**Kick-off: cryostat microtome for frozen tissue sections**

Hospital pathology labs need frozen sections while the surgeon waits. We will build a floor-standing freezer cabinet with a hand-turned microtome inside, 400 a year.

**Cutting**
- Specimens up to 50 mm high, with at least 20 mm of feed without re-clamping.
- Sections from 2 to 50 µm, in 1 µm steps below 10 µm.
- No more than 15 N at the handle against a 20 N cutting force.
- 300 sections a day, 250 days a year, for ten years.
- It takes disposable blades of 80 x 8 x 0.25 mm and the labs' specimen discs, which have 8 mm stems.

**Cold**
- Chamber down to -30 °C in a 30 °C room. The specimen has its own setting, down to -40 °C.
- At least eight 30 mm discs freezing at once.
- Unattended daily defrost in under 15 minutes, with the meltwater led out.
- The operator's view of the blade must not mist over.

**Installation**
- It stands in a bay 1,000 mm wide, handles included, and rolls through an 850 mm clear doorway.
- No more than 200 kg.
- One 230 V, 10 A socket.

**Safety and cleaning**
- IEC 61010-1 applies. Any part holding refrigerant must survive three times a 25 bar working limit.
- The chamber is wiped out with 70% ethanol. Gloved hands load blades and specimens.

**Money**
- Factory cost up to €6,000 a unit, and no more than €50,000 for all tooling.

Processes and suppliers are open. Please come back with a layout, the numbers behind it, and a frank list of what still has to be tested.

**Design reasoning**

**What the cut asks of the stroke**

A 50 mm specimen has to start wholly above the edge and finish wholly below it, so the stroke must exceed 50 mm. I take 59 mm from a 29.5 mm crank and put the edge 30 mm below the head's top position. That leaves 5 mm clear at the top and 4 mm at the bottom.

The operator looks in from above and in front. An upright microtome would show the specimen almost edge-on, so I tilt the whole mechanism back by 30°. The front of the chamber floor slopes with it.

**Getting the hand to a crank inside a freezer**

The simplest drive puts the wheel straight on the crank shaft. That places its centre 365 mm behind the cabinet's front and 768 mm up, a poor reach for 300 turns a day. A toothed belt in the right wall, with two 30-tooth pulleys 250 mm apart, brings the wheel to 148 mm behind the front and 893 mm up. The ratio is one to one. An acetal coupling joins the warm shaft to the cold one.

At mid-stroke, 20 N of cutting force costs 20 x 29.5 / 78 = 7.6 N at the handle. The crank also lifts about 3 kg, which unbalanced would add 3 x 9.81 x cos 30° x 29.5 / 78 = 9.6 N and break the limit. So the wheel carries two 12.7 mm steel segments. Their moment is about 128 kg mm, less 46 for the aluminium they displace and 4 for the handle. That leaves 78, against 3 x 29.5 x cos 30° = 77 for the carriage.

The carriage runs on two bought 15 mm rails, 54 mm apart. Ten years is 750,000 strokes, or 88 km of travel. At 500 N a block rated at 4.61 kN lasts (4,610 / 500)³ x 50 km, about 39,000 km. A dovetail slide would be cheaper, but it needs running play, and that play appears in the section.

**One micrometre at a time**

A ratchet on a 1 mm lead screw needs 1,000 teeth for 1 µm. With teeth only 0.5 mm apart, that wheel is 159 mm across on a carriage 50 mm wide. A geared stepper does it directly: 1.8° / 5 = 0.36°, and 0.36 / 360 x 1 mm = 1 µm. An inductive sensor sees the crank at the top of the stroke, and the motor then makes as many steps as the knob shows. The knob has 24 clicks: 0 to 10 µm by 1, to 20 by 2, to 60 by 5.

A spring holds the nut on one flank with 38 to 82 N. Against 82 + 20 N the screw needs roughly 100 N mm, and the motor gives 800. Limit switches act within the last 0.8 mm at each end of the 25 mm travel.

**The knife**

The blade lies in a stainless bed under a pressure plate, clamped by an eccentric and a lever. The bed sits on an arc of 65 mm radius centred on the edge, so the clearance angle swings ±5° without moving the edge. The holder slides 28 mm on a T-piece for thick blocks. With 12 mm more toward the head, full feed would carry the disc's face 11 mm past the edge, so the slide ends where the disc stays 1 mm off the blade. A hinged glass plate stops sections from curling.

**Two temperatures, two circuits**

One compressor could serve chamber and head, but its suction would have to follow the colder of the two, and the chamber load would then be pumped at the head's pressure. I use two bought condensing units, 690 W and 200 W at -25 °C. They weigh 41 kg together, which the mass limit allows.

The chamber walls have about 0.96 m² behind 40 mm of foam: 0.025 x 0.96 / 0.04 x 60 K = 36 W. The window opening, 0.17 m² at about 5 W/m²K, adds some 52 W. Most of the capacity is for pull-down and for open-window work.

The window slides back 250 mm under the hood, so it needs no swing room and opens only as far as the hand requires. Its conductive film takes 28 W at 12 V against mist. The freezing shelf has ten disc holes and is screwed down onto a loop of the chamber's own pipe. A hot-gas pipe into the evaporator does the defrost, and a drain in the floor takes the water to a hose, where a water-filled bend keeps the cold air in.

**Making 400 a year within the tooling money**

The cabinet is laser-cut and folded DC01 sheet: 1.52 mm for the skin, 3.04 mm for the plinth and belt channel. It is welded and powder-coated and needs no press tools. Inside bend radii equal one thickness. The chamber trough is 1.21 mm stainless 304, TIG-welded, because ethanol and meltwater reach it every day.

The hood is the awkward piece, about 790 x 725 mm. A steel injection mould for it would swallow the tooling budget, so I cast it in polyurethane with 6 mm walls and paint it. The foam tub needs a mould as well. The mould also forms a foot under the tub's front: the tub's slope leaves the deck 415 mm behind the cabinet's front, and without the foot only glue would keep the cold box from tipping.

The microtome's base, column and carriage are milled 6061. Shafts and screw are turned 303 stainless. Compressors, rails, bearings, stepper, belt, pulleys and castors are bought, since I cannot make them for less at this volume.

**Order of building**

Plinth, castors, electrical parts and condensing units come first, then the welded body and the belt drive. The trough goes into its foam and both are lowered in. The microtome is built on the bench, lowered in, and slid sideways until its coupling meets the drive shaft. Blade holder, pipes and the brazed evaporator follow, then shelf, handwheel, rim, window and hood. The outer panels close it.

**Check against the brief**

- Specimen height 50 mm: met for a specimen centred on the head's axis, 4 mm clear at the worse end.
- Feed 20 mm: met, at least 23.4 mm between the switches.
- Sections 2 to 50 µm, 1 µm steps below 10: met as motor steps. The cut thickness is to be tested.
- Handle 15 N: about 7.6 N of cutting plus up to 4 N of grease drag, 11.6 N. To be tested cold.
- Ten years' duty: met for the rails. The belt drive, the feed screw and the head's flexing refrigerant hoses are to be tested.
- Blades: met, with a seat for the 80 x 8 x 0.25 mm blade.
- Discs: met. The head's bore is 8.2 mm, like the shelf's holes, and leaves 8.2 - 8.0 = 0.2 mm of play for a full 8.00 mm stem. An 8 mm bore would leave none.
- Loading in gloves: to be tested.
- Chamber -30 °C, specimen -40 °C: to be tested. Capacity falls as the refrigerant boils colder.
- Eight discs: met, ten.
- Defrost under 15 minutes: to be tested. Leading the water out unattended: not shown. Someone would have to pull a stopper, so a water-filled bend in the hose's warm part does its work. Its 73 mm of water hold 0.073 x 1,000 x 9.81 = 716 Pa, against 0.65 x 0.29 x 9.81 = 2 Pa from the chamber's heavy air. It is filled with 30 ml at installation. Whether it stays full and free of ice, and whether the water gets there without freezing on the unheated chamber floor, is to be tested. That floor is also level round the drain, so a fall and a floor heater must be worked out before release.
- Clear view: not shown. The film's 28 W is about half of the 52 W that the opening loses, so the glass stays colder than the room. The power it needs must be worked out from the room's dew point, then tested.
- Bay 1,000 mm and doorway 850 mm: met, 897 mm over handle and screws, and 728 mm deep, so it goes through the door end first.
- Mass 200 kg: met, 168 kg. On an uneven floor two diagonal castors can carry half each, 84 kg, so all four are rated at 100 kg.
- 10 A socket: met in running, 1,600 W / 230 V = 7 A. Starting both compressors together is to be tested.
- IEC 61010-1: missed for the blade, whose edge has no full guard between cuts. The rest is to be tested. The body is strapped to one earth stud, and both panels to the body.
- 75 bar: the most stressed copper tube sees 7.5 x 10.1 / (2 x 0.95) = 40 MPa. Soft copper breaks at about 200, so it doesn't burst. The brass lid behind the head is the doubt. At 3 mm, treated as a clamped disc, it would reach 0.75 x 7.5 x 16² / 3² = 160 MPa after brazing, and soft brass yields at about 120. So it is 5 mm thick, with the extra 2 mm taken from the insulating ring: even if the soft copper lets its edge tilt, that makes 1.24 x 7.5 x 16² / 5² = 95 MPa. To be tested, together with the brass manifold and union block. For the hoses and condensing units 75 bar isn't shown: their makers must confirm it.
- Ethanol: met for the stainless trough. The cast polyurethane lid, brush shelf and hose elbow are to be tested.
- €6,000 and €50,000: not costed. Folded sheet, the cast hood and bought units are chosen for them, but parts, labour and all moulds have yet to be priced.

Some weak spots remain. The anti-roll plate is the blade's only guard. The holder must get one that covers the whole edge between cuts; its room beside the head has to be worked out. The drain hose is fastened only at the drain, so a pull from outside can draw its water-filled bend straight. Clips must hold the bend. The model below has neither the guard nor the clips yet, and both must be in before release. The head cannot tilt the specimen. I have to ask the buyer whether the labs need that; if so, the head must get a swivelling seat.

design.py (build123d, millimetres) builds the pieces and their assembly, and ends with product, the parts list, where each made piece names the folder of its shop programs. Its other words: bodies: what moves as one, the first standing still; joins: how the copies of a body hold; joints: a tree, each at 0 in the pose drawn; stops: copies that meet at the end of a range; loops: pins that close a linkage; couples: gears, screws, belts and cables; followers: pushed along until they touch; springs: their two ends; order: each copy with the way it comes from, and how far; show: about six seconds of the product at work; window: a spring in windows of both bodies; carries: the load of its use; yearly: how many are made in a year; spec: the ratings, loads, sizes and flows of such a product; harnesses: wires and cables with their ends, holds and runs, cut to length. Part 1 of 4:

FILE: design.py
"""Cryostat: a freezer cabinet with an inclined rotary microtome, turned by an outside handwheel."""
from math import asin, atan2, cos, degrees, radians, sin, tan

from build123d import *


# Stock
SKIN, STAINLESS, HEAVY = 1.52, 1.21, 3.04
PITCH = {2: 0.4, 3: 0.5, 4: 0.7, 5: 0.8, 6: 1, 8: 1.25, 10: 1.5}
PILOT, CLEAR = 3.2, 4.8  # for tapping screws ST4.2
PRESS, BOND = 0.03, 0.03  # interference, and play for retaining compound
RING_FIT, EXPANDED = 0.02, 0.1  # interference of an N7 bearing seat, and of a tube expanded into its fins
BREAK = 0.25  # on the cut edges of the cabinet's panels
X, Y, Z = Vector(1, 0, 0), Vector(0, 1, 0), Vector(0, 0, 1)
ALONG_X, ALONG_Y = Plane.YZ.location, Rot(-90, 0, 0)
LOW, HIGH = (Align.CENTER, Align.CENTER, Align.MIN), (Align.CENTER, Align.CENTER, Align.MAX)

# Cabinet
WIDTH, DEPTH, HEIGHT = 790, 725, 1200
HALF, REAR = WIDTH / 2, DEPTH - SKIN
INNER = HALF - SKIN
CASTOR_Z, CASTOR_TRAIL, BAR = 100, 30, (30, 12)
SILL_Z, TOE_Y, TOE_Z, PLINTH_Z = 30, 150, 48, CASTOR_Z + HEAVY
KNEE_Y, KNEE_Z, APRON_Z = 270, 575, 762
SEAM_Z, SEAM_SLOPE, FLANGE = 950, 8, 32
DECK_END = 660
SCREW_X = 374
FRONT_SCREWS = [(s * SCREW_X, z) for s in (-1, 1) for z in (120, 328, 536)]
REAR_SCREWS = [(s * SCREW_X, z) for s in (-1, 1) for z in (130, 570, 1010)]
WALL_SCREWS = [(s * SCREW_X, y) for s in (-1, 1) for y in (595, 695)] + [(s * SCREW_X, 292) for s in (-1, 1)]
VENTS = [(340, 362), (440, 362), (545, 362), (525, 262), (640, 262), (525, 167), (640, 167)]
GRILLE, GRILLE_SIZE = (385, 215), (170, 180)
GRILLE_SCREWS = [(GRILLE[0] + a * 76, GRILLE[1] + b * 81) for a in (-1, 1) for b in (-1, 1)]
CASTOR_X, CASTOR_Y = 320, (308, 650)
CASTORS = [(s * CASTOR_X, y) for s in (-1, 1) for y in CASTOR_Y]
FOOT_X, FOOT_Y = 350, 205
SEAM = Pos(0, 0, SEAM_Z) * Rot(SEAM_SLOPE, 0, 0)

# Hood, window and keypads
NOSE, SHOULDER, PANEL_SLOPE, TOP_REAR = (8, 995), (368, 1104), 60, 712
HOOD_WALL, HOOD_EDGE, HOOD_LEAN = 6, 10, 5.5
WELL = [(-10, 314), (75, 297), (348, 287)]  # y and half width of the well round the window
WELL_FLARE, LIP_Z = 12, 1050
RIM, TRACK, GLASS = 25, 18, 5
RIM_HALF, RIM_FRONT, RIM_END = 385, 16, 712
OPENING_HALF, OPENING_FRONT, OPENING_END = 265, 76, 402
GLASS_HALF, GLASS_FRONT, GLASS_LENGTH, WINDOW_TRAVEL = 290, 58, 356, 250
GRIP_Y, GRIP_LENGTH, GRIP_TAPE = 92, 485, 0.8
BUS_X, BUS, BUS_T, CONTACT_Y, CONTACT_T = 284, 8, 0.2, 385, 0.3
CONTACTS, CONTACT_SCREWS = [Pos(s * BUS_X, CONTACT_Y, RIM) * Rot(0, 0, 90 - s * 90) for s in (-1, 1)], [(34, 0), (44, 0)]
ROOF_HALF, ROOF_FRONT, ROOF_END = 310, 429, 674
HOOD_SCREWS = [(s * SCREW_X, y) for s in (-1, 1) for y in (455, 680)]
BRIDGE_SCREWS = [(s * 315, 416) for s in (-1, 1)]
MAT, MAT_Y = (706, 205), 572
PANEL = Pos(0, *SHOULDER) * Rot(PANEL_SLOPE, 0, 0)
FOIL, FOIL_Y, FOIL_T, FOIL_DOWN, EMBOSS = (704, 86), 54, 0.3, 0.5, 0.9
KEY = (18, 16)
KEYS = [(x, 36) for x in (-210, -182, -154, -109, -81, -44, -20, 4, 28, 78)] + [(61, 65), (95, 65)]
DISPLAYS = [(-182, 40), (-94, 40), (-8, 60)]  # middle and width
DISPLAY_Y = 64
BOARD, BOARD_AT, BOARD_DOWN, BOARD_T = (352, 72), (-58, 53), 10, 1.6
BOARD_SCREWS = [(-228, 23), (-228, 78), (-131, 23), (-138, 80), (-62.5, 23), (50, 23), (40, 83), (112, 23), (112, 83)]
PAD = Pos(0, *NOSE) * Rot(degrees(atan2(SHOULDER[1] - NOSE[1], SHOULDER[0] - NOSE[0])), 0, 0) * Pos(-333, 215, 0)
PAD_FOIL, PAD_KEYS, PAD_LAMPS = (44, 206), [(0, 26), (0, 4)], [(0, 44), (0, -14)]
KEYPAD = FOIL, FOIL_Y, KEYS, [((x, DISPLAY_Y), (width, 15)) for x, width in DISPLAYS]  # each overlay's size, middle, keys and windows
FEED_PAD = PAD_FOIL, 0, PAD_KEYS, [(place, (6, 4)) for place in PAD_LAMPS]
PAD_BOARD, PAD_BOARD_AT, PAD_SCREWS = (30, 102), (0, 8), [(0, 53), (0, -23)]
SWITCHES = SEAM * Pos(HALF, 0, 0) * Rot(0, -HOOD_LEAN, 0) * Pos(0, 540, 105) * Rot(-SEAM_SLOPE, 0, 0) * ALONG_X
ROCKER_AT, BREAKERS, SWITCH_SCREWS = (-16, 0), [(18, 15), (18, -15)], [(-41, 0), (41, 0)]

# Chamber
TILT = 30
CHAMBER_HALF, CHAMBER_FRONT, CHAMBER_REAR, CREASE_Y, FLOOR_Z = 280, 70, 610, 385, 640
RAMP_Z = FLOOR_Z + (CREASE_Y - CHAMBER_FRONT) * tan(radians(TILT))
FOAM = 40
DRAIN, HOSE_OUT, HOSE_DIP = (-95, 465), (660, 375), (590, 290)  # water stands in the dip and keeps the cold air in
HOSE_END = [(HALF + 28, *HOSE_OUT), (HALF + 28, HOSE_OUT[0] + 15, 210)]
COIL_HALF, COIL_Y, COIL_Z, COIL_TUBE, COIL_GAP = 246, 470, 967, 12, 36
HAIRPINS = (COIL_Y - 30, COIL_Y + 30)
FINS, FIN, FIN_PITCH, FIN_T = 112, (120, 66), 4.2, 0.3
COVER_Y, COVER_Z, COVER_TOP, COVER_HALF = 400, 930, 1004, 272
COVER_SCREWS = [(s * 263, COIL_Z) for s in (-1, 1)]
COIL_SCREWS = [(s * (COIL_HALF - 16), COIL_Z + d) for s in (-1, 1) for d in (-20, 20)]
MANIFOLD_X, UNION, WIRE_WAY = 263, (-60, 592, 950), (10, 800)
UNION_SCREW = (UNION[0] + 18, UNION[2] - 10)
SUCTION, CAPILLARY, SOCKET, PIPE_BEND, PIPE_Y, PIPE_Z = 8, 2.5, 8, 20, 690, 1026
PIPES = {"chamber": {"suction": SUCTION, "hot gas": SUCTION, "capillary": CAPILLARY}, "head": {"suction": SUCTION, "capillary": CAPILLARY}}
FEED_IN, NOTCHES = 8, {"chamber": (MANIFOLD_X - 7, MANIFOLD_X + 12), "head": (UNION[0] - 10, UNION[0] + 13)}
HAIRPIN_ENDS, THROAT = (-COIL_HALF - 6, MANIFOLD_X - 13 + SOCKET), 3
UNIT_Y, PORTS = 435, {"suction": (12, 240), "hot gas": (-12, 280), "capillary": (0, 200)}  # y from the pipes' middle, and z
UNIT_SCREWS = [(s * x, UNIT_Y + d) for d in (-128, 128) for s in (-1, 1) for x in (60, 270)]
SHELF_X, SHELF_Y, SHELF_Z, SHELF = -205, 415, 712, (80, 292, 16)
LID, LID_WALL, LID_LIFT, LID_TURN = (88, 300, 36), 2.5, 22, 20
LOOP, LOOP_BEND, LOOP_HALF, LOOP_FRONT, LOOP_X, LOOP_DROPS = 10, 15, 32, -134, -270, (584, 599)
STATIONS = [(a * 20, b * 58) for a in (-1, 1) for b in range(-2, 3)]
SHELF_SCREWS = [(0, -87), (0, 87)]
STEM = 8
EXTRACTOR, LINK, LINK_ANGLE, LINK_BAR, WEIGHT, WEIGHT_H = (SHELF_X, 328, 814), 36, 120, (16, 11.3), 40, 20
WEIGHT_Z, WEIGHT_ROD = SHELF_Z + LID[2] + LID_LIFT + 1, 74
LIFT = EXTRACTOR[2] + 0.6 - WEIGHT_Z - WEIGHT_H
EXTRACTOR_SCREWS = [(EXTRACTOR[1], EXTRACTOR[2] + d) for d in (8, -28)]
BRUSH, BRUSH_HIGH, BRUSH_RIBS = (218, 72), (22, 38), 76
BRUSH_AT = Pos(-167, CREASE_Y, FLOOR_Z) * Rot(-TILT, 0, 0) * Pos(0, -278, 0)
BRUSH_SCREWS = [(-75, 0), (75, 0)]

# Microtome: y runs back along the feed, z up the stroke, from the head's axis at the front plate
TOME = Pos(86, 350, 857) * Rot(-TILT, 0, 0)
STROKE, FEED_OUT, FEED_BACK, LEAD = 59, 12, 13, 1
FEED_STEP = 1.8 / 5  # degrees of the lead screw for one full step of the geared motor: one micrometre
SECTIONS = [*range(10), *range(10, 20, 2), *range(20, 61, 5)]  # micrometres at each click of the thickness knob
BASE_Z, BASE_T, BASE_HALF, BASE_FRONT, BASE_END = -115, 20, 94, -134, 120
PLATE_T, PLATE_LEFT, PLATE_RIGHT, PLATE_TOP = 6.35, -96, 162, 78
PLATE_SCREWS = [(64, -45), (64, -100), (-49, -100)]
GROOVE_X, GROOVE, GROOVE_DEEP = -50, 12, 3
BASE_SCREWS = [(x, -125) for x in (-82, GROOVE_X, 82)]
COLUMN_X, COLUMN_T, CHEEK_X, CHEEK_T, CHEEK_END, CHEEK_TOP = -41, 16, 49, 30, 114, -28
COLUMN_SCREWS, CHEEK_SCREWS, TEE_SCREWS = [(-49, 45), (-49, 92)], [(64, 32), (64, 98)], [(0, -105), (0, -62)]
TOP_SCREWS = [(-49, 20), (-49, 92)]
RAILS, RAIL_Z, BLOCK_Z = (30, 84), 8, 42
RAIL_SCREWS = [(y, RAIL_Z + d) for y in RAILS for d in (-60, -20, 20, 60)]
BLOCK_SCREWS = [(y + a * 12.5, BLOCK_Z + b * 10) for y in RAILS for a in (-1, 1) for b in (-1, 1)]
CARRIAGE_HALF, CARRIAGE_FRONT, CARRIAGE_END, CARRIAGE_LOW, CARRIAGE_TOP = 25, 12, 102, -27, 60
CRANK_Y, CRANK_Z, CRANK_X, CRANK_SHAFT, ROD, ROD_X, SENSOR_Z = 57, -69.5, 38, 15, 90, 28, -43
WRIST_Z = CRANK_Z + STROKE / 2 + ROD
CYLINDER, CYLINDER_FRONT, CYLINDER_END, CYLINDER_BORE, KEY_Y = 40, -17, 82, 24, 40
NUT, NUT_END, HUB_PIN, SPRING_END = 18, 52, 2.5, CARRIAGE_END - 4
DOG, DOG_Y, LIMIT_TIP, LIMIT_PUSH, LIMIT_SCREWS = 4, 70, (-2.5, 8.9), 0.8, [(-4.75, 0), (4.75, 0)]
END_SCREWS = [(s * 18, z) for s in (-1, 1) for z in (-19, 23)]
SHIELD_SCREWS, BRACKET_SCREWS = [(-12, 42), (12, 42)], [(s * 17, 72) for s in (-1, 1)]
COLLAR_END, MOTOR_Y, MOTOR_LENGTH, BRACKET_T = 116, 149, 64, 2.66
LIMITS = [Pos(0, DOG_Y, CARRIAGE_LOW - BRACKET_T) * Rot(0, 0, turn) * Pos(-LIMIT_TIP[0], LIMIT_PUSH - LIMIT_TIP[1] - DOG / 2 - run) for turn, run in ((0, FEED_OUT), (180, FEED_BACK))]
COUPLING_SCREWS = [(5, 4), (20, 3.5)]  # place and radius of each tip
MOTOR_SCREWS = [(a * 15.5, b * 15.5) for a in (-1, 1) for b in (-1, 1)]  # NEMA 17
KNOB_X, KNOB_Z, CLICK, KNOB_SET = 57, 22, 360 / len(SECTIONS), 10
HEAD, HEAD_LENGTH, HEAD_Y, SPIGOT = 48, 30, -27, 14
TUBES, TUBE_Y, ELBOW_X, ELBOW_LEG, PROBE = (0, -11.5), -36, -122, 50, (-50, 0)
HEAD_ROOM, HEAD_LID, SPOT_FACE, SPOT_X = 32, 5, 10, -17.3
HEAD_TUBE, ELBOW = ([(start, 0, 0), (ELBOW_X, 0, 0), (ELBOW_X, leg * cos(radians(TILT)), leg * sin(radians(TILT)))] for start, leg in ((-12, ELBOW_LEG + 8), (-68, ELBOW_LEG)))
CLAMP = TOME * Pos(0, -51, 0) * Rot(0, 45, 0)

# Drive: an HTD 5M belt of 650 on two pulleys of 30 teeth
CENTRES, PULLEY, DRIVE_SHAFT, CROSS_PIN = 250, 46.6, 17, 5
WEB_X, HOUSING, WHEEL_X, COUPLING_X, COUPLING = 353, 28, 398, 254, 50
CRANK_AT, WHEEL_AT = ((TOME * Pos(0, y, CRANK_Z)).position for y in (CRANK_Y, CRANK_Y - CENTRES))
DRIVE = Pos(0, CRANK_AT.Y, CRANK_AT.Z) * Rot(-TILT, 0, 0) * ALONG_X
HUB = Pos(0, WHEEL_AT.Y, WHEEL_AT.Z) * ALONG_X
HOUSING_SCREWS = [(26.5 * cos(radians(a)), 26.5 * sin(radians(a))) for a in range(45, 360, 90)]
SHAFT_WAY = 38
WHEEL, WHEEL_T, WHEEL_SEAT, HANDLE_R, BOLT_R, BOLT_TRAVEL, WEIGHT_T = 210, 34, 14, 78, 66, 7, 12.7
LEAD_IN = (15, 16.4)

# Blade holder: the blade's frame has y up to the edge and z out of the bed
EDGE_Y, EDGE_Z, BLADE_LEAN, FACET, LIP = -75, -30, 35, 15, (-1.2, 0.3)  # full feed leaves a disc 1 short of the edge
SEAT_TILT = 12.5  # leaves the blade's 35 degree bevel a clearance angle of 5
BLADE = TOME * Pos(0, EDGE_Y, EDGE_Z) * Rot(90 - BLADE_LEAN, 0, 0)
SEAT, ROLL = BLADE * Rot(SEAT_TILT, 0, 0), BLADE * Pos(0, *LIP) * Rot(-FACET, 0, 0)
HOLDER_HALF, HOLDER_FRONT, HOLDER_END, HOLDER_TOP, SEAT_R = 76, -121, -54, -80, 65
TEE, NECK, TEE_LOW, TEE_HIGH, TEE_ENDS, LOCK_Y, LOCK_STUD, HOLDER_OUT, HOLDER_IN = 22, 14, 12, 16, (-122, -50), -87, 75, 28, 0
LOCK_Z = BASE_Z + 7.5
BED_HALF, BED_FOOT, BED_DEEP, SEGMENT_TOP, ARC_R, ANGLE_RANGE, CHEEK_PLATE = 49, -50, 26.5, 6.5, 57.5, 5, 4.76
BED_SCREWS, PLATE_PIVOTS = [(s * 30, -17) for s in (-1, 1)], [(s * 24, -22) for s in (-1, 1)]
ANGLE_SCREWS = [(-113, -106), (-89, -106)]
ECCENTRIC, THROW, PAST_CENTRE, LEVER_REST = (-40, -9.66), 0.8, 8, 15  # it springs the pressure plate by 0.04
LEVER_PIN = tuple(Vector(ECCENTRIC) + Vector(10, -5.5).rotate(Axis.Z, LEVER_REST))[:2]
PIVOT_X, POST_SCREW, POST_FOOT, ROLL_Z, ARM_Y, STOP_PIN = -44, (-41.5, -19.5), 3.5, 6.1, -38, (7.1, -8.4)
GUIDE_PIN, GUIDE_Y, ROLL_BACK, ROLL_ON = 1.5, ARM_Y - 5.5, 2, 1
SPACERS = [(s * 39.5, -7) for s in (-1, 1)]

# Electrical parts on the plinth
SUPPLY_AT, RELAYS_AT, STRIP_AT, EARTH_AT, GLAND_AT = (-185, 650), [(x, 650) for x in (-20, 40, 100)], (175, 650), (245, 615), (235, 700)
SUPPLY, SUPPLY_SCREWS = (129, 97, 30), [(SUPPLY_AT[0] + a * 37, SUPPLY_AT[1] + b * 31) for a in (-1, 1) for b in (-1, 1)]
RELAY_SCREWS = [(x, y + d) for x, y in RELAYS_AT for d in (-23.8, 23.8)]
STRIP_SCREWS = [(STRIP_AT[0], STRIP_AT[1] + d) for d in (-30, 30)]
TABS = [*(Pos(SCREW_X, y, PLINTH_Z + SKIN) for y in (635, 320)), Plane((350, REAR, 210), X, -Y).location, Plane((310, KNEE_Y, 200), X, Y).location]  # for earth straps


def seam(y):
    return SEAM_Z + y * tan(radians(SEAM_SLOPE))


def seats(way, at, points):
    """Places on the plane at that distance along an axis, each facing that way."""
    axis = [abs(c) for c in way].index(1)
    return [Plane((*p[:axis], at, *p[axis:]), z_dir=way).location for p in points]


def holes(d, depth, places):
    with Locations(*places):
        Hole(d / 2, depth)


def tapped(m, depth, places):
    holes(m, depth, places)
    holes(m - PITCH[m], depth + 3 * PITCH[m], places)


def sunk(m, depth, places):
    """Clearance holes with a countersink for ISO 10642 heads."""
    with Locations(*places):
        CounterSinkHole(m / 2 + 0.25, 1.12 * m, depth, counter_sink_angle=90)


def block(x, y, z, mode=Mode.ADD):
    with Locations((x[0], y[0], z[0])):
        Box(x[1] - x[0], y[1] - y[0], z[1] - z[0], align=Align.MIN, mode=mode)


def prism(plane, points, amount, both=False, mode=Mode.ADD):
    extrude(plane * Face(Wire.make_polygon(points)), amount, dir=plane.z_dir, both=both, mode=mode)


def turned(*points):
    """Revolves an outline of (radius, z) about z."""
    revolve(Plane.XZ * Face(Wire.make_polygon(points)), Axis.Z)


def shaft(start, *steps, edge=0.5):
    """Steps of (diameter, end) along z, with both ends chamfered."""
    ends = [start, *(z for _, z in steps)]
    line = [(d / 2, z) for (d, _), a, b in zip(steps, ends, ends[1:]) for z in (a, b)]
    (r0, z0), (r1, z1) = line[0], line[-1]
    turned((0, z0), (r0 - edge, z0), (r0, z0 + edge), *line[1:-1], (r1, z1 - edge), (r1 - edge, z1), (0, z1))


def folded(plane, points, t, amount, both=False, radius=1):
    """Bent sheet whose middle runs through the points; the inner radius is in thicknesses."""
    with BuildSketch() as section:
        with BuildLine():
            FilletPolyline(*points, radius=(radius + 0.5) * t)
        trace(line_width=t)
    extrude(plane * section.sketch, amount, dir=plane.z_dir, both=both)


def piped(points, radius, d, wall=0):
    with BuildPart() as pipe:
        with BuildLine() as path:
            FilletPolyline(*points, radius=radius)
        with BuildSketch(Plane(points[0], z_dir=Vector(points[1]) - Vector(points[0]))):
            Circle(d / 2)
            if wall:
                Circle(d / 2 - wall, mode=Mode.SUBTRACT)
        sweep(path=path.wire())
    return pipe.part


def flat(size, t, corner, *drilled):
    """A rectangle of sheet on z = 0, with (diameter, points) for its holes."""
    with BuildPart() as plate:
        with BuildSketch():
            RectangleRounded(*size, corner)
        extrude(amount=t)
        for d, points in drilled:
            holes(d, t, seats(Z, t, points))
    return plate.part


def deburred(part, t, size):
    """Sheet with its cut edges broken on both sides; round holes are left."""
    across = lambda edge: abs(edge.length - t) < 1e-4
    cut = [edge for face in part.faces() if face.edges().filter_by(across) for edge in face.edges() if not across(edge) and not edge.is_closed]
    return part.chamfer(size, None, cut) if size else part


def ring(inner, outer, height, start=0):
    with BuildPart() as tube:
        turned((inner / 2, start), (outer / 2, start), (outer / 2, start + height), (inner / 2, start + height))
    return tube.part


def about(centre, points):
    return [(u - centre[0], v - centre[1]) for u, v in points]


# Cabinet

def make_plinth(broken=BREAK):
    h = HEAVY / 2
    with BuildPart() as plinth:
        folded(Plane.YZ, [(TOE_Y + h, SILL_Z), (TOE_Y + h, TOE_Z), (KNEE_Y - 3, PLINTH_Z - h), (DEPTH - h, PLINTH_Z - h), (DEPTH - h, SILL_Z)], HEAVY, HALF - HEAVY, both=True)
        for d, points in ((6.6, WALL_SCREWS + UNIT_SCREWS), (10.5, CASTORS), (3.4, SUPPLY_SCREWS), (4.5, RELAY_SCREWS + STRIP_SCREWS), (5, [EARTH_AT]), (16.2, [GLAND_AT])):
            holes(d, HEAVY, seats(Z, PLINTH_Z, points))
    return deburred(plinth.part, HEAVY, broken)


def make_plinth_cheek(broken=BREAK):
    with BuildPart() as cheek:
        prism(Plane.YZ, [(TOE_Y, SILL_Z), (DEPTH, SILL_Z), (DEPTH, PLINTH_Z), (KNEE_Y - 3, PLINTH_Z), (TOE_Y, TOE_Z + 1)], HEAVY)
    return deburred(cheek.part, HEAVY, broken)


def make_foot_bar():
    with BuildPart() as bar:
        Box(WIDTH - 2 * HEAVY, *BAR, align=LOW)
        holes(10, BAR[1], seats(Z, BAR[1], [(-FOOT_X, 0), (FOOT_X, 0)]))
    return bar.part


def make_castor_bar():
    """Spreads two castors' load over the deck."""
    half = (CASTOR_Y[1] - CASTOR_Y[0]) / 2
    with BuildPart() as bar:
        Box(2 * half + 50, *BAR, align=LOW)
        holes(10.5, BAR[1], seats(Z, BAR[1], [(-half, 0), (half, 0)]))
    return bar.part


def make_wall(broken):
    """What the two side walls share: four flanges and the vents."""
    bend, h = 2 * SKIN, SKIN / 2
    drop = bend / cos(radians(SEAM_SLOPE))
    with BuildPart() as web:
        prism(Plane.YZ.offset(INNER), [(KNEE_Y + bend, PLINTH_Z + bend), (REAR - bend, PLINTH_Z + bend), (REAR - bend, seam(REAR - bend) - drop), (0, SEAM_Z - drop),
                                       (0, APRON_Z), (KNEE_Y, KNEE_Z), (KNEE_Y + bend, KNEE_Z)], SKIN)
        with BuildSketch(Plane.YZ.offset(INNER)):
            with Locations(*VENTS), GridLocations(10, 0, 8, 1):
                SlotOverall(75, 5, rotation=90)
            with Locations(GRILLE):
                RectangleRounded(GRILLE_SIZE[0] - 32, GRILLE_SIZE[1] - 32, 5)
        extrude(amount=SKIN, mode=Mode.SUBTRACT)
    with BuildPart() as wall:
        add(deburred(web.part, SKIN, broken))
        for a, b in (((KNEE_Y, PLINTH_Z), (REAR, PLINTH_Z)), ((REAR, PLINTH_Z), (REAR, seam(REAR))), ((REAR, seam(REAR)), (0, SEAM_Z)), ((KNEE_Y, KNEE_Z), (KNEE_Y, PLINTH_Z))):
            edge = Vector(0, *b) - Vector(0, *a)
            with BuildPart(mode=Mode.PRIVATE) as flange:
                folded(Plane(Vector(HALF, *a), X.cross(edge), edge).offset(8), [(bend + 1, -h), (h, -h), (h, -FLANGE)], SKIN, edge.length - 16)
            add(deburred(flange.part, SKIN, broken))
        holes(PILOT, SKIN, seats(X, HALF, GRILLE_SCREWS) + seats(-Y, KNEE_Y, FRONT_SCREWS) + seats(Y, REAR, REAR_SCREWS))
        holes(7, SKIN, seats(-Z, PLINTH_Z, WALL_SCREWS))
        holes(6, SKIN, [SEAM * p for p in seats(Z, 0, HOOD_SCREWS)])
    return wall.part


def make_left_wall(broken=BREAK):
    return mirror(make_wall(broken), Plane.YZ)


def make_right_wall(broken=BREAK):
    with BuildPart() as wall:
        add(make_wall(broken))
        for d, points in ((20, [(WHEEL_AT.Y, WHEEL_AT.Z)]), (8.5, [(WHEEL_AT.Y, WHEEL_AT.Z + BOLT_R)]), (18, [HOSE_OUT])):
            holes(d, SKIN, seats(X, HALF, points))
    return wall.part


def make_apron(broken=BREAK):
    """The front below the hood, the slope over the knees and the deck under the cold box."""
    h = SKIN / 2
    with BuildPart() as apron:
        folded(Plane.YZ, [(h, SEAM_Z - 2), (h, APRON_Z + h), (KNEE_Y, KNEE_Z + h), (DECK_END, KNEE_Z + h), (DECK_END, KNEE_Z - 30)], SKIN, INNER, both=True)
        holes(24, SKIN, seats(-Z, KNEE_Z, [DRAIN]))
    return deburred(apron.part, SKIN, broken)


def make_front_panel(broken=BREAK):
    height = KNEE_Z - PLINTH_Z - 2
    return deburred(flat((WIDTH, height), SKIN, 2, (CLEAR, about((0, (KNEE_Z + PLINTH_Z) / 2), FRONT_SCREWS))), SKIN, broken)


def make_card_plate():
    with BuildPart() as plate:
        add(flat((158, 115), SKIN, 2))
        with BuildSketch(), Locations((0, 38)), GridLocations(94, 0, 2, 1):
            RectangleRounded(30, 10, 1)
        extrude(amount=SKIN, mode=Mode.SUBTRACT)
    return plate.part


def make_rear_panel(broken=BREAK):
    middle = (seam(REAR) + PLINTH_Z) / 2
    with BuildPart() as panel:
        add(flat((WIDTH, seam(REAR) - PLINTH_Z - 2), SKIN, 2, (CLEAR, about((0, middle), REAR_SCREWS))))
        with BuildSketch(), Locations((0, 400 - middle)), GridLocations(16, 120, 40, 2):
            SlotOverall(100, 7, rotation=90)
        extrude(amount=SKIN, mode=Mode.SUBTRACT)
    return deburred(panel.part, SKIN, broken)


def make_grille():
    with BuildPart() as grille:
        add(flat(GRILLE_SIZE, SKIN, 10, (CLEAR, about(GRILLE, GRILLE_SCREWS))))
        with BuildSketch(), GridLocations(9, 0, 15, 1):
            SlotOverall(144, 6, rotation=90)
        extrude(amount=SKIN, mode=Mode.SUBTRACT)
    return grille.part


# Hood, window and keypads

def hood_form(inset):
    brow = SHOULDER[0] + (HEIGHT - SHOULDER[1]) / tan(radians(PANEL_SLOPE))
    front, rear = Vector(0, SEAM_Z), Vector(DEPTH, seam(DEPTH))
    with BuildPart() as form:
        with BuildSketch(Plane.YZ):
            Polygon(front * 2 - Vector(NOSE), rear * 1.5 - Vector(TOP_REAR, HEIGHT) / 2, (TOP_REAR, HEIGHT), (brow, HEIGHT), SHOULDER, NOSE, align=None)
            if inset:
                offset(amount=-inset, kind=Kind.INTERSECTION)
        extrude(amount=WIDTH, both=True)
        for s in (-1, 1):
            split(bisect_by=Plane(SEAM * Pos(s * HALF, 0, 0) * Rot(0, s * (90 - HOOD_LEAN), 0)).offset(-inset), keep=Keep.BOTTOM)
        fillet(form.edges() - form.faces().sort_by(Axis.Z)[0].edges(), HOOD_EDGE - inset)
        split(bisect_by=Plane(SEAM))
    return form.part


def well_form(grow):
    with BuildPart() as form:
        for y, half in WELL:
            y, half, floor = y + grow * (y == WELL[-1][0]), half + grow, (RIM + HOOD_WALL - grow) / cos(radians(SEAM_SLOPE))
            top = half + 150 * tan(radians(WELL_FLARE))
            with BuildSketch(Plane.XZ.offset(-y)), Locations((0, seam(y) + floor)):
                Polygon((-half, 0), (half, 0), (top, 150), (-top, 150), align=None)
        loft(ruled=True)
    return form.part


def make_hood():
    outside = hood_form(0)
    with BuildPart() as hood:
        add(outside)
        add(hood_form(HOOD_WALL) - well_form(HOOD_WALL), mode=Mode.SUBTRACT)
        add(well_form(0), mode=Mode.SUBTRACT)
        (y0, half0), (y1, half1) = WELL[1:]
        prism(Plane.XY.offset(LIP_Z), [(-half0, y0), (half0, y0), (half1, y1), (half1, y1 + 10), (-half1, y1 + 10), (-half1, y1)], -150, mode=Mode.SUBTRACT)
        for place in seats(-Z, RIM, HOOD_SCREWS):  # pillars for the screws
            pillar = Pos((SEAM * place).position) * Cylinder(10, 400, mode=Mode.PRIVATE)
            add(split(pillar & hood_form(1), Plane(SEAM).offset(RIM), mode=Mode.PRIVATE))
            holes(3.4, 16, [SEAM * place])
        with BuildSketch(Plane.XY.offset(HEIGHT)), Locations((0, MAT_Y)):
            RectangleRounded(MAT[0] + 4, MAT[1] + 2, 3)
        extrude(amount=-2, mode=Mode.SUBTRACT)
        for face, foil, keys, screws in ((PANEL, (FOIL, FOIL_Y), KEYS, BOARD_SCREWS), (PAD, (PAD_FOIL, 0), PAD_KEYS, PAD_SCREWS)):
            with BuildSketch(face), Locations((0, foil[1])):
                RectangleRounded(foil[0][0] + 2, foil[0][1] + 2, 5)
            extrude(amount=-FOIL_DOWN, mode=Mode.SUBTRACT)
            with BuildSketch(face), Locations(*keys):
                RectangleRounded(KEY[0] + 2, KEY[1] + 2, 3)
            extrude(amount=-HOOD_WALL, mode=Mode.SUBTRACT)
            with Locations(*[face * p for p in seats(Z, -BOARD_DOWN, screws)]):  # bosses for the boards
                Cylinder(3.5, BOARD_DOWN - HOOD_WALL + 1, align=LOW)
            holes(2.3, 7.5, [face * p for p in seats(-Z, -BOARD_DOWN, screws)])
        with BuildSketch(PANEL):
            for x, _ in DISPLAYS:
                with Locations((x, DISPLAY_Y)):
                    RectangleRounded(66, 21, 1)
        extrude(amount=-HOOD_WALL, mode=Mode.SUBTRACT)
        with BuildSketch(PAD), Locations(*PAD_LAMPS):
            RectangleRounded(11, 9, 1)
        extrude(amount=-HOOD_WALL, mode=Mode.SUBTRACT)
        with BuildSketch(SWITCHES):
            RectangleRounded(68, 58, 4)
        extrude(amount=-HOOD_WALL, mode=Mode.SUBTRACT)
        holes(2.3, HOOD_WALL, [SWITCHES * p for p in seats(Z, 0, SWITCH_SCREWS)])
    return hood.part


def make_mat():
    with BuildPart() as mat:
        add(flat(MAT, 3, 3))
        with BuildSketch(Plane.YZ), Locations((0, 3)), GridLocations(8, 0, 25, 1):
            Polygon((-0.9, 0), (-0.4, -0.8), (0.4, -0.8), (0.9, 0), align=None)
        extrude(amount=MAT[0], both=True, mode=Mode.SUBTRACT)
    return mat.part


def membrane(size, middle, keys, windows):
    """A polyester overlay with a pillow embossed over each key; filters bonded behind it seal its windows."""
    flank = 2 * FOIL_T * tan(radians(22.5))
    with BuildPart() as foil:
        add(Pos(0, middle) * flat(size, FOIL_T, 4))
        for key in keys:
            for z, less, mode in ((FOIL_T, 0, Mode.ADD), (0, flank, Mode.SUBTRACT)):
                with BuildSketch(Plane.XY.offset(z)), Locations(key):
                    RectangleRounded(KEY[0] - less, KEY[1] - less, 3 - less / 2)
                extrude(amount=EMBOSS, taper=45, mode=mode)
        for place, window in windows:
            add(Pos(place) * flat(window, FOIL_T, 1), mode=Mode.SUBTRACT)
    return foil.part


def make_keypad_foil():
    return membrane(*KEYPAD)


def make_feed_foil():
    return membrane(*FEED_PAD)


def make_display_filter():
    return flat((65, 20), 0.5, 1)


def make_lamp_filter():
    return flat((10, 8), 0.5, 1)


def make_control_board():
    return flat(BOARD, BOARD_T, 2, (3.2, about(BOARD_AT, BOARD_SCREWS)))


def make_feed_board():
    return flat(PAD_BOARD, BOARD_T, 2, (3.2, about(PAD_BOARD_AT, PAD_SCREWS)))


def make_switch_plate():
    with BuildPart() as plate:
        add(flat((96, 72), SKIN, 4, (3.4, SWITCH_SCREWS), (10, BREAKERS)))
        with BuildSketch(), Locations(ROCKER_AT):
            Rectangle(22, 30)
        extrude(amount=SKIN, mode=Mode.SUBTRACT)
    return plate.part


def make_rim():
    """The thermal break over the chamber; the window slides in its recess."""
    with BuildPart() as rim:
        with BuildSketch():
            with Locations((0, (RIM_FRONT + RIM_END) / 2)):
                RectangleRounded(2 * RIM_HALF, RIM_END - RIM_FRONT, 8)
            with Locations((0, (OPENING_FRONT + OPENING_END) / 2)):
                RectangleRounded(2 * OPENING_HALF, OPENING_END - OPENING_FRONT, 10, mode=Mode.SUBTRACT)
            with Locations((0, RIM_END)):  # way for the wires
                RectangleRounded(600, 70, 12, mode=Mode.SUBTRACT)
        extrude(amount=RIM)
        with BuildSketch(Plane.XY.offset(TRACK)), Locations((0, GLASS_FRONT + (GLASS_LENGTH + WINDOW_TRAVEL) / 2)):
            RectangleRounded(2 * GLASS_HALF + 2, GLASS_LENGTH + WINDOW_TRAVEL, 10)
        extrude(amount=RIM, mode=Mode.SUBTRACT)
        holes(6, RIM, seats(Z, RIM, HOOD_SCREWS))
        holes(3.4, 16, seats(Z, RIM, BRIDGE_SCREWS))
        holes(2.3, 11, [contact * Pos(p) for contact in CONTACTS for p in CONTACT_SCREWS])
    return rim.part


def make_roof_foam():
    """Closed-cell foam over the evaporator and the window's pocket."""
    with BuildPart() as roof:
        prism(Plane.YZ, [(ROOF_FRONT, 0), (ROOF_END, 0), (ROOF_END, FOAM), (ROOF_FRONT + FOAM - 4, FOAM), (ROOF_FRONT, 4)], ROOF_HALF, both=True)
    return roof.part


def make_window():
    """Cut from glass that is sold with a clear conductive film of 3 ohms a square: 28 W at 12 V between the bus bars keep the mist off."""
    return flat((2 * GLASS_HALF, GLASS_LENGTH), GLASS, 12)


def make_window_contact():
    """A leaf that slides on a bus bar wherever the window stands."""
    h, low = CONTACT_T / 2, TRACK + GLASS + BUS_T - RIM
    with BuildPart() as leaf:
        folded(Plane.XZ, [(56, h), (28, h), (14, low + 7), (0, low), (-4, low + 2)], CONTACT_T, 4, both=True, radius=4)
        holes(3.2, CONTACT_T, seats(Z, CONTACT_T, CONTACT_SCREWS))
    return leaf.part


def make_window_grip():
    with BuildPart() as grip:
        with BuildSketch(Plane.YZ):
            RectangleRounded(14, 16, 3, align=(Align.CENTER, Align.MIN))
        extrude(amount=GRIP_LENGTH / 2, both=True)
    return grip.part


def make_lamp_bridge():
    h = SKIN / 2
    with BuildPart() as bridge:
        folded(Plane.YZ, [(428, RIM + h), (OPENING_END, RIM + h), (OPENING_END, 55 + h), (368, 55 + h)], SKIN, 326, both=True)
        holes(CLEAR, SKIN, seats(-Z, RIM, BRIDGE_SCREWS))
    return bridge.part


# Chamber and cooling

def trough_side(out, above=0):
    """The trough's outline from the side, that far outside its inner face."""
    front, rear, slip = CHAMBER_FRONT - out, CHAMBER_REAR + out, out * tan(radians(TILT / 2))
    return [(front, seam(front) + above), (front, RAMP_Z - out * tan(radians(45 - TILT / 2))), (CREASE_Y - slip, FLOOR_Z - out), (rear, FLOOR_Z - out), (rear, seam(rear) + above)]


def pipe_notches():
    with BuildPart() as notches:
        for span in NOTCHES.values():
            block(span, (CHAMBER_REAR - 1, CHAMBER_REAR + FOAM), (PIPE_Z - 18, PIPE_Z + 30))
    return notches.part


def make_trough():
    with BuildPart() as trough:
        folded(Plane.YZ, trough_side(STAINLESS / 2, -0.5), STAINLESS, CHAMBER_HALF, both=True)
        holes(13, STAINLESS, seats(Z, FLOOR_Z, [DRAIN]))
        holes(5.4, STAINLESS, seats(-Y, CHAMBER_REAR, [*COIL_SCREWS, UNION_SCREW]) + [BRUSH_AT * Pos(p) for p in BRUSH_SCREWS])
        holes(16, STAINLESS, seats(-Y, CHAMBER_REAR, [WIRE_WAY]))
        add(pipe_notches(), mode=Mode.SUBTRACT)
    return trough.part


def make_left_end():
    with BuildPart() as end:
        prism(Plane.YZ, trough_side(STAINLESS), STAINLESS)
        holes(5.4, STAINLESS, seats(-X, 0, EXTRACTOR_SCREWS))
    return end.part


def make_right_end():
    with BuildPart() as end:
        prism(Plane.YZ, trough_side(STAINLESS), STAINLESS)
        holes(SHAFT_WAY - 2, STAINLESS, seats(-X, 0, [(CRANK_AT.Y, CRANK_AT.Z)]))
    return end.part


def insulation_holes():
    """Diameter and place of each way through the foam."""
    half, rear = CHAMBER_HALF + STAINLESS + FOAM, CHAMBER_REAR + FOAM
    return [(SHAFT_WAY, *seats(X, half, [(CRANK_AT.Y, CRANK_AT.Z)])), (26, *seats(Y, rear, [WIRE_WAY]))]


def make_insulation():
    outside = trough_side(FOAM)
    deck = KNEE_Z + SKIN
    outside[2:4] = [(outside[2][0] + (outside[2][1] - deck) / tan(radians(TILT)), deck), (outside[3][0], deck)]
    with BuildPart() as tub:
        prism(Plane.YZ, outside, CHAMBER_HALF + STAINLESS + FOAM, both=True)
        block((-250, 250), (280, 320), (deck, deck + 85))  # a foot carries the front
        prism(Plane.YZ, trough_side(STAINLESS, 5), CHAMBER_HALF + STAINLESS, both=True, mode=Mode.SUBTRACT)
        holes(24, FLOOR_Z - deck, seats(Z, FLOOR_Z, [DRAIN]))
        for d, place in insulation_holes():
            holes(d, FOAM, [place])
        add(pipe_notches(), mode=Mode.SUBTRACT)
    return tub.part


def make_drain():  # its barbed tail stretches a hose of 12 bore
    with BuildPart() as drain:
        turned((5, 0), (5, -40), (6, -40), (6.75, -34), (6.25, -34), (6.25, -2), (10, -2), (10, 0))
    return drain.part


def make_drain_hose():
    x, y = DRAIN
    return piped([(x, y, FLOOR_Z - 15), (x, y, 480), (340, y, 410), (340, HOSE_DIP[0], 395), (340, *HOSE_DIP), (340, HOSE_OUT[0], HOSE_DIP[1]), (340, *HOSE_OUT), *HOSE_END], 24, 16, 2)


def make_pedestal():
    ramp = (TOME.inverse() * Pos(0, CREASE_Y, FLOOR_Z)).position.Z
    h, top, side = HEAVY / 2, BASE_Z - BASE_T, BASE_HALF + 0.5
    with BuildPart() as pedestal:
        folded(Plane.XZ.offset(-BASE_FRONT), [(-side, ramp), (-side, top - h), (side, top - h), (side, ramp)], HEAVY, BASE_FRONT - BASE_END)
        for s in (-1, 1):  # the legs stand back under the base
            prism(Plane.YZ.offset(s * side), [(BASE_FRONT, top), (BASE_FRONT, ramp), (BASE_FRONT + 70, ramp), (BASE_FRONT + 22, top - 14), (BASE_FRONT + 22, top)], 1.5 * HEAVY + 1, both=True, mode=Mode.SUBTRACT)
        holes(7, HEAVY, seats(Z, top, BASE_SCREWS))
    return pedestal.part


def make_fins():
    with BuildPart() as fin:
        with BuildSketch():
            Rectangle(*FIN)
        extrude(amount=FIN_T)
        with GridLocations(HAIRPINS[1] - HAIRPINS[0], COIL_GAP, 2, 2):
            Cylinder(COIL_TUBE / 2 + FIN_T, FIN_PITCH, align=LOW)
            Hole((COIL_TUBE - EXPANDED) / 2)
    with BuildPart() as fins:
        with Locations(*[(0, 0, k * FIN_PITCH) for k in range(FINS)]):
            add(fin.part)
    return fins.part


def make_hairpin():
    r, end = COIL_GAP / 2, HAIRPIN_ENDS[1]
    with BuildPart() as hairpin:
        with BuildLine(Plane.XZ) as path:
            leg = Line((end, r), (HAIRPIN_ENDS[0], r))
            turn = JernArc(leg @ 1, (-1, 0), r, 180)
            Line(turn @ 1, (end, -r))
        with BuildSketch(Plane.YZ.offset(end)), Locations((0, r)):
            Circle(COIL_TUBE / 2)
            Circle(COIL_TUBE / 2 - 1, mode=Mode.SUBTRACT)
        sweep(path=path.wire())
    return hairpin.part


def make_coil_tube():
    return ring(LOOP + 0.1, COIL_TUBE, HAIRPIN_ENDS[1] - HAIRPIN_ENDS[0], HAIRPIN_ENDS[0])


def loop_route():
    """From the lower coil tube down to the freezing shelf, round its underside and up to the upper coil tube."""
    low, sides = SHELF_Z + LOOP / 2, []
    for s, y in zip((-1, 1), LOOP_DROPS):
        x, z = SHELF_X - s * LOOP_HALF, COIL_Z + s * COIL_GAP / 2
        sides.append([(HAIRPIN_ENDS[0] + SOCKET, HAIRPINS[1], z), (LOOP_X, HAIRPINS[1], z), (LOOP_X, y, z), (x, y, low), (x, SHELF_Y + LOOP_FRONT, low)])
    return sides[0] + sides[1][::-1]


def make_shelf_pipe():
    return piped(loop_route(), LOOP_BEND, LOOP, 1)


def make_coil_bracket():
    h = SKIN / 2
    front, rear = COVER_Y + STAINLESS + h - COIL_Y, CHAMBER_REAR - h - COIL_Y
    with BuildPart() as bracket:
        folded(Plane.XY, [(COVER_HALF - COIL_HALF, front), (0, front), (0, rear), (-26, rear)], SKIN, 31, both=True)
        holes(COIL_TUBE + 0.3, SKIN, seats(X, h, [(y - COIL_Y, s * COIL_GAP / 2) for y in HAIRPINS for s in (-1, 1)]))
        holes(4.5, SKIN, seats(Y, rear + h, about((COIL_HALF, COIL_Z), COIL_SCREWS[2:])))
        holes(PILOT, SKIN, seats(-Y, front - h, about((COIL_HALF, COIL_Z), COVER_SCREWS[1:])))
    return bracket.part


def make_manifold():
    """Feeds the shelf's loop and, through a throat, the hairpin from the capillary or the hot gas pipe, and gathers them into the suction pipe."""
    with BuildPart() as manifold:
        Box(26, 90, 56)
        for z, gallery in ((COIL_GAP / 2, 75), (-COIL_GAP / 2, 78)):
            legs = seats(-X, -13, [(y - COIL_Y, z) for y in HAIRPINS])
            holes(COIL_TUBE + 0.1, SOCKET, legs)
            holes(8, 23, legs[z < 0:])
            holes(SUCTION + 0.1, SOCKET, seats(Y, 45, [(0, z)]))
            holes(6, gallery, seats(Y, 45, [(0, z)]))
        holes(THROAT, 12, legs[:1])
        holes(CAPILLARY + 0.1, 14, seats(Y, 45, [(FEED_IN, -COIL_GAP / 2)]))
    return manifold.part


def make_union_block():
    """Joins the head's two hoses to its pipes."""
    with BuildPart() as union:
        block((-14, 26), (0, CHAMBER_REAR - UNION[1] + 8), (-20, 0))
        for d, x in ((SUCTION, 6), (CAPILLARY, -6)):
            holes(d + 0.1, SOCKET, seats(Z, 0, [(x, 8)]))
            holes(d - 0.5, 20, seats(Z, 0, [(x, 8)]))
        for d, depth in ((4.5, 26), (8, 14)):
            holes(d, depth, seats(-Y, 0, about((UNION[0], UNION[2]), [UNION_SCREW])))
    return union.part


def pipe_route(circuit, pipe):
    """From the evaporator or the union block, over the cold box's rear wall, down to the condensing unit."""
    way, (aside, port) = 1 if pipe == "suction" else -1, PORTS[pipe]
    if circuit == "chamber":
        x, z, over = MANIFOLD_X + FEED_IN * (pipe == "capillary"), COIL_Z + way * COIL_GAP / 2, PIPE_Z - 10 * (way < 0)
        start = [(x, COIL_Y + 45 - SOCKET, z), (x, 550 - 5 * way, z), (x, 590 - 5 * way, over)]
    else:
        x, over = UNION[0] + 6 * way, PIPE_Z
        start = [(x, UNION[1], UNION[2] - SOCKET), (x, UNION[1], over)]
    return [*start, (x, PIPE_Y + aside, over), (x, PIPE_Y + aside, port)]


def pipe_sizes(circuit, pipe):
    """Route, bend radius, diameter and wall; the capillaries' bores meter the refrigerant."""
    return pipe_route(circuit, pipe), PIPE_BEND, PIPES[circuit][pipe], {"chamber": 0.8, "head": 0.9}[circuit] if pipe == "capillary" else 1


def make_chamber_suction_pipe():
    return piped(*pipe_sizes("chamber", "suction"))


def make_chamber_hot_gas_pipe():
    return piped(*pipe_sizes("chamber", "hot gas"))


def make_chamber_capillary():
    return piped(*pipe_sizes("chamber", "capillary"))


def make_head_suction_pipe():
    return piped(*pipe_sizes("head", "suction"))


def make_head_capillary():
    return piped(*pipe_sizes("head", "capillary"))


def make_evaporator_cover():
    """A slotted front and a drip tray that falls to the rear."""
    h = STAINLESS / 2
    with BuildPart() as cover:
        folded(Plane.YZ, [(COVER_Y + h, COVER_TOP), (COVER_Y + h, COVER_Z + h), (545, COVER_Z - 8)], STAINLESS, COVER_HALF, both=True)
        with BuildSketch(Plane.XZ.offset(-COVER_Y)), Locations((0, 973)), GridLocations(5.5, 0, 93, 1):
            SlotOverall(54, 3, rotation=90)
        extrude(amount=-STAINLESS, mode=Mode.SUBTRACT)
        holes(CLEAR, STAINLESS, seats(-Y, COVER_Y, COVER_SCREWS))
    return cover.part


def make_shelf_bracket():
    """Its front edge lies on the sloping floor, and a leg carries its rear."""
    h, rear = SKIN / 2, LID[1] / 2 + 3
    front = CREASE_Y - SHELF_Y - (SHELF_Z - SKIN - FLOOR_Z) / tan(radians(TILT))
    with BuildPart() as bracket:
        folded(Plane.YZ, [(front, -h), (rear, -h), (rear, FLOOR_Z - SHELF_Z)], SKIN, LID[0] / 2, both=True)
        holes(5.4, SKIN, seats(Z, 0, SHELF_SCREWS))
    return bracket.part


def make_freezing_shelf():
    """Screwed down onto the refrigerant pipe, which lies in heat paste in its groove."""
    with BuildPart() as shelf:
        add(flat(SHELF[:2], SHELF[2], 2, (STEM + 0.2, STATIONS), (4.5, SHELF_SCREWS)))
        holes(8.5, 5, seats(Z, SHELF[2], SHELF_SCREWS))
        with BuildSketch():
            with BuildLine():
                FilletPolyline((-LOOP_HALF, SHELF[1]), (-LOOP_HALF, LOOP_FRONT), (LOOP_HALF, LOOP_FRONT), (LOOP_HALF, SHELF[1]), radius=LOOP_BEND)
            trace(line_width=LOOP + 0.6)
        extrude(amount=LOOP, dir=Z, mode=Mode.SUBTRACT)
    return shelf.part


def make_shelf_cover():
    """A milky lid, closed all round but for the pipe's way at the rear."""
    with BuildPart() as cover:
        for wall, mode in ((0, Mode.ADD), (LID_WALL, Mode.SUBTRACT)):
            with BuildPart(mode=mode) as form:
                Box(LID[0] - 2 * wall, LID[1] - 2 * wall, LID[2] - wall, align=LOW)
                fillet(form.edges() - form.edges().group_by(Axis.Z)[0], 5 - wall)
        block((-SHELF[0] / 2 + 2, SHELF[0] / 2 - 2), (SHELF[1] / 2, LID[1]), (0, LOOP + 1), Mode.SUBTRACT)  # way for the pipe
    return cover.part


def make_specimen_disc():
    with BuildPart() as disc:
        shaft(-13, (STEM - 0.05, 0), (30, 5))
    return disc.part


def make_extractor_arm():
    wall = -CHAMBER_HALF - EXTRACTOR[0]
    with BuildPart() as arm:
        with BuildSketch(Plane.XZ):
            Polygon((wall, -36), (wall + 6, -36), (wall + 6, -18), (8, -18), (8, 0), (wall + 6, 0), (wall + 6, 15), (wall, 15), align=None)
            fillet(vertices().group_by(Axis.X)[1].sort_by(Axis.Y)[1:3], 3.5)
        extrude(amount=LINK_BAR[0] / 2, both=True)
        tapped(4, 10, seats(Z, 0, [(0, 0)]))
        holes(4.5, 6, seats(X, wall + 6, about(EXTRACTOR[1:], EXTRACTOR_SCREWS)))
    return arm.part


def make_extractor_link():
    """The ball catch that parks the weight sits in its forked end."""
    (width, height), end = LINK_BAR, LINK + 19
    with BuildPart() as link:
        with BuildSketch():
            with Locations(((end - 8) / 2, 0)):
                RectangleRounded(end + 8, width, 1.5)
            with Locations((end, 0)):
                RectangleRounded(11, 9, 2.2, mode=Mode.SUBTRACT)
        extrude(amount=height)
        holes(5.1, height, seats(-Z, 0, [(0, 0)]))
        holes(8.1, height, seats(-Z, 0, [(LINK, 0)]))
        holes(4, end - LINK, seats(X, end, [(0, height / 2)]))
    return link.part


def make_extractor_weight():
    with BuildPart() as weight:
        shaft(0, (WEIGHT, WEIGHT_H), edge=1.5)
        tapped(6, 13, seats(Z, WEIGHT_H, [(0, 0)]))
    return weight.part


def make_extractor_rod():
    notch = LIFT + LINK_BAR[1] / 2  # the catch's ball drops in here
    with BuildPart() as rod:
        shaft(-10, (6, -2), (4.6, 0), (8, notch - 0.8), (7, notch + 0.8), (8, WEIGHT_ROD), (4.6, WEIGHT_ROD + 2), (6, WEIGHT_ROD + 10), edge=0.7)
    return rod.part


def make_brush_shelf():
    """A tray with two notched ribs for brushes, and a horn at each far corner."""
    (length, width), (near, far) = BRUSH, BRUSH_HIGH
    y = width / 2
    with BuildPart() as shelf:
        prism(Plane.YZ, [(-y, 0), (y, 0), (y, far + 10), (y - 8, far + 10), (-y, near)], length / 2, both=True)
        prism(Plane.YZ, [(-y, near), (y, far), (y, 2 * far), (-y, 2 * far)], length / 2 - 15, both=True, mode=Mode.SUBTRACT)
        add(flat(BRUSH, 2 * far, 6), mode=Mode.INTERSECT)
        with BuildSketch(Plane.XY.offset(4)):
            RectangleRounded(length - 32, width - 10, 4)
            with GridLocations(BRUSH_RIBS, 0, 2, 1):
                Rectangle(12, width, mode=Mode.SUBTRACT)
        extrude(amount=2 * far, mode=Mode.SUBTRACT)
        with BuildSketch(Plane.YZ), Locations((0, near - 4)):
            Rectangle(width - 10, far, align=(Align.CENTER, Align.MIN))
            with GridLocations(19, 0, 3, 1):
                Circle(6)
        extrude(amount=BRUSH_RIBS, both=True, mode=Mode.SUBTRACT)
        holes(4.5, 4, seats(-Z, 0, BRUSH_SCREWS))
    return shelf.part


# Handwheel and belt drive

def make_drive_channel():
    h, web = HEAVY / 2, WEB_X + HEAVY / 2
    with BuildPart() as channel:
        folded(Plane.YZ.offset(-CENTRES - 45), [(h - 44, INNER), (h - 44, web), (44 - h, web), (44 - h, INNER)], HEAVY, CENTRES + 90)
        with Locations((0, 0), (-CENTRES, 0)):
            holes(26, HEAVY, seats(-Z, WEB_X, [(0, 0)]))
            holes(6, HEAVY, seats(-Z, WEB_X, HOUSING_SCREWS))
    return channel.part


def make_bearing_housing():
    with BuildPart() as housing:
        shaft(-HOUSING, (43, -6), (65, 0))
        holes(35 - RING_FIT, 10, seats(Z, 0, [(0, 0)]) + seats(-Z, -HOUSING, [(0, 0)]))
        holes(30, HOUSING, seats(Z, 0, [(0, 0)]))
        holes(5.5, 6, seats(Z, 0, HOUSING_SCREWS))
    return housing.part


def cross_hole(z, d, way=X, play=BOND):
    holes(CROSS_PIN + play, d, seats(way, d / 2, [(0, z)]))


def make_wheel_shaft():
    end = WHEEL_X + WHEEL_T - 5.5
    with BuildPart() as wheel_shaft:
        shaft(WEB_X - HOUSING - 3, (21, WEB_X - HOUSING), (DRIVE_SHAFT, WHEEL_X), (WHEEL_SEAT - 0.03, end))
        tapped(6, 13, seats(Z, end, [(0, 0)]))
        cross_hole(WHEEL_X + 3.5, WHEEL_SEAT)
    return wheel_shaft.part


def make_transfer_shaft():
    with BuildPart() as transfer_shaft:
        shaft(COUPLING_X + 30, (CRANK_SHAFT, WEB_X - HOUSING - 3), (21, WEB_X - HOUSING), (DRIVE_SHAFT, WEB_X + 35))
        cross_hole(COUPLING_X + COUPLING - 8, CRANK_SHAFT)
    return transfer_shaft.part


def make_coupling():
    """Floats on the two shafts' crossed pins, which takes up 1.5 of offset, and keeps their heat apart."""
    with BuildPart() as coupling:
        shaft(0, (32, COUPLING))
        holes(CRANK_SHAFT + 3, COUPLING, seats(-Z, 0, [(0, 0)]))
        cross_hole(8, 32, Y, 0.1)
        with Locations((0, 0, COUPLING)):
            Box(40, CROSS_PIN + 0.1, 21.6, mode=Mode.SUBTRACT)
    return coupling.part


def weight_outline(play):
    with BuildSketch() as outline:
        Circle(99.5 + play)
        with Locations((0, play - 13)):
            Rectangle(WHEEL, WHEEL, align=(Align.CENTER, Align.MIN), mode=Mode.SUBTRACT)
        fillet(outline.vertices(), 8 + play)
    return outline.sketch

def make_handwheel():
    r = WHEEL / 2
    with BuildPart() as wheel:
        turned((WHEEL_SEAT / 2, 0), (r, 0), (r, WHEEL_T), (55, WHEEL_T), (30, WHEEL_T - 5), (WHEEL_SEAT / 2, WHEEL_T - 5))
        fillet(wheel.edges().filter_by(GeomType.CIRCLE).sort_by(SortBy.RADIUS)[-2:], 4)
        extrude(weight_outline(0.5), 2 * WEIGHT_T + 0.6, mode=Mode.SUBTRACT)
        with BuildSketch():
            SlotOverall(34, CROSS_PIN + 0.1)
        extrude(amount=6.5, mode=Mode.SUBTRACT)
        holes(10, 31, seats(-Z, 0, [(0, BOLT_R)]))
        holes(11, LEAD_IN[0], seats(-Z, 0, [(0, BOLT_R)]))
        with Locations((0, BOLT_R, LEAD_IN[0])):  # the O-ring passes the slot freely and enters over 20 degrees
            Cone(5.5, 5, LEAD_IN[1] - LEAD_IN[0], align=LOW, mode=Mode.SUBTRACT)
        block((-3.25, 3.25), (BOLT_R, r), (0, 13.5), Mode.SUBTRACT)
        tapped(8, 13, seats(Z, WHEEL_T, [(0, HANDLE_R)]))
    return wheel.part


def make_counterweight():
    """Two of these balance the 3 kg that the crank lifts."""
    with BuildPart() as weight:
        extrude(weight_outline(0), WEIGHT_T)
    return weight.part


def make_wheel_washer():
    with BuildPart() as washer:
        shaft(0, (24, 5))
        sunk(6, 5, seats(Z, 5, [(0, 0)]))
    return washer.part


def make_lock_bolt():
    with BuildPart() as bolt:
        shaft(0, (7, 4), (10.85, 14.7), (9.9, 24), (7.4, 26.15), (9.9, 30))
        cross_hole(11, 11, Y)
        holes(2, 14, seats(Z, 30, [(0, 0)]))  # these two let the air past the O-ring
        holes(2, 10, seats(Y, 5, [(0, 18)]))
    return bolt.part


# Microtome

def make_base():
    with BuildPart() as base:
        block((-BASE_HALF, BASE_HALF), (BASE_FRONT, BASE_END), (-BASE_T, 0))
        chamfer(base.edges().filter_by(Axis.Z), 2)
        with BuildSketch():
            SlotCenterPoint((GROOVE_X, BASE_FRONT), (GROOVE_X, -GROOVE), GROOVE)
        extrude(amount=-GROOVE_DEEP, mode=Mode.SUBTRACT)
        for places in (seats(-Z, -BASE_T, COLUMN_SCREWS + CHEEK_SCREWS + TEE_SCREWS), seats(Z, 0, BASE_SCREWS)):
            holes(6.6, BASE_T, places)
            holes(11, 6.5, places)
    return base.part


def make_column():
    top = PLATE_TOP - STAINLESS
    with BuildPart() as column:
        block((COLUMN_X - COLUMN_T, COLUMN_X), (PLATE_T, 104), (BASE_Z, top))
        tapped(3, 8, seats(X, COLUMN_X, RAIL_SCREWS))
        tapped(6, 14, seats(-Z, BASE_Z, COLUMN_SCREWS))
        tapped(4, 10, seats(Z, top, TOP_SCREWS) + seats(-Y, PLATE_T, PLATE_SCREWS[2:]))
    return column.part
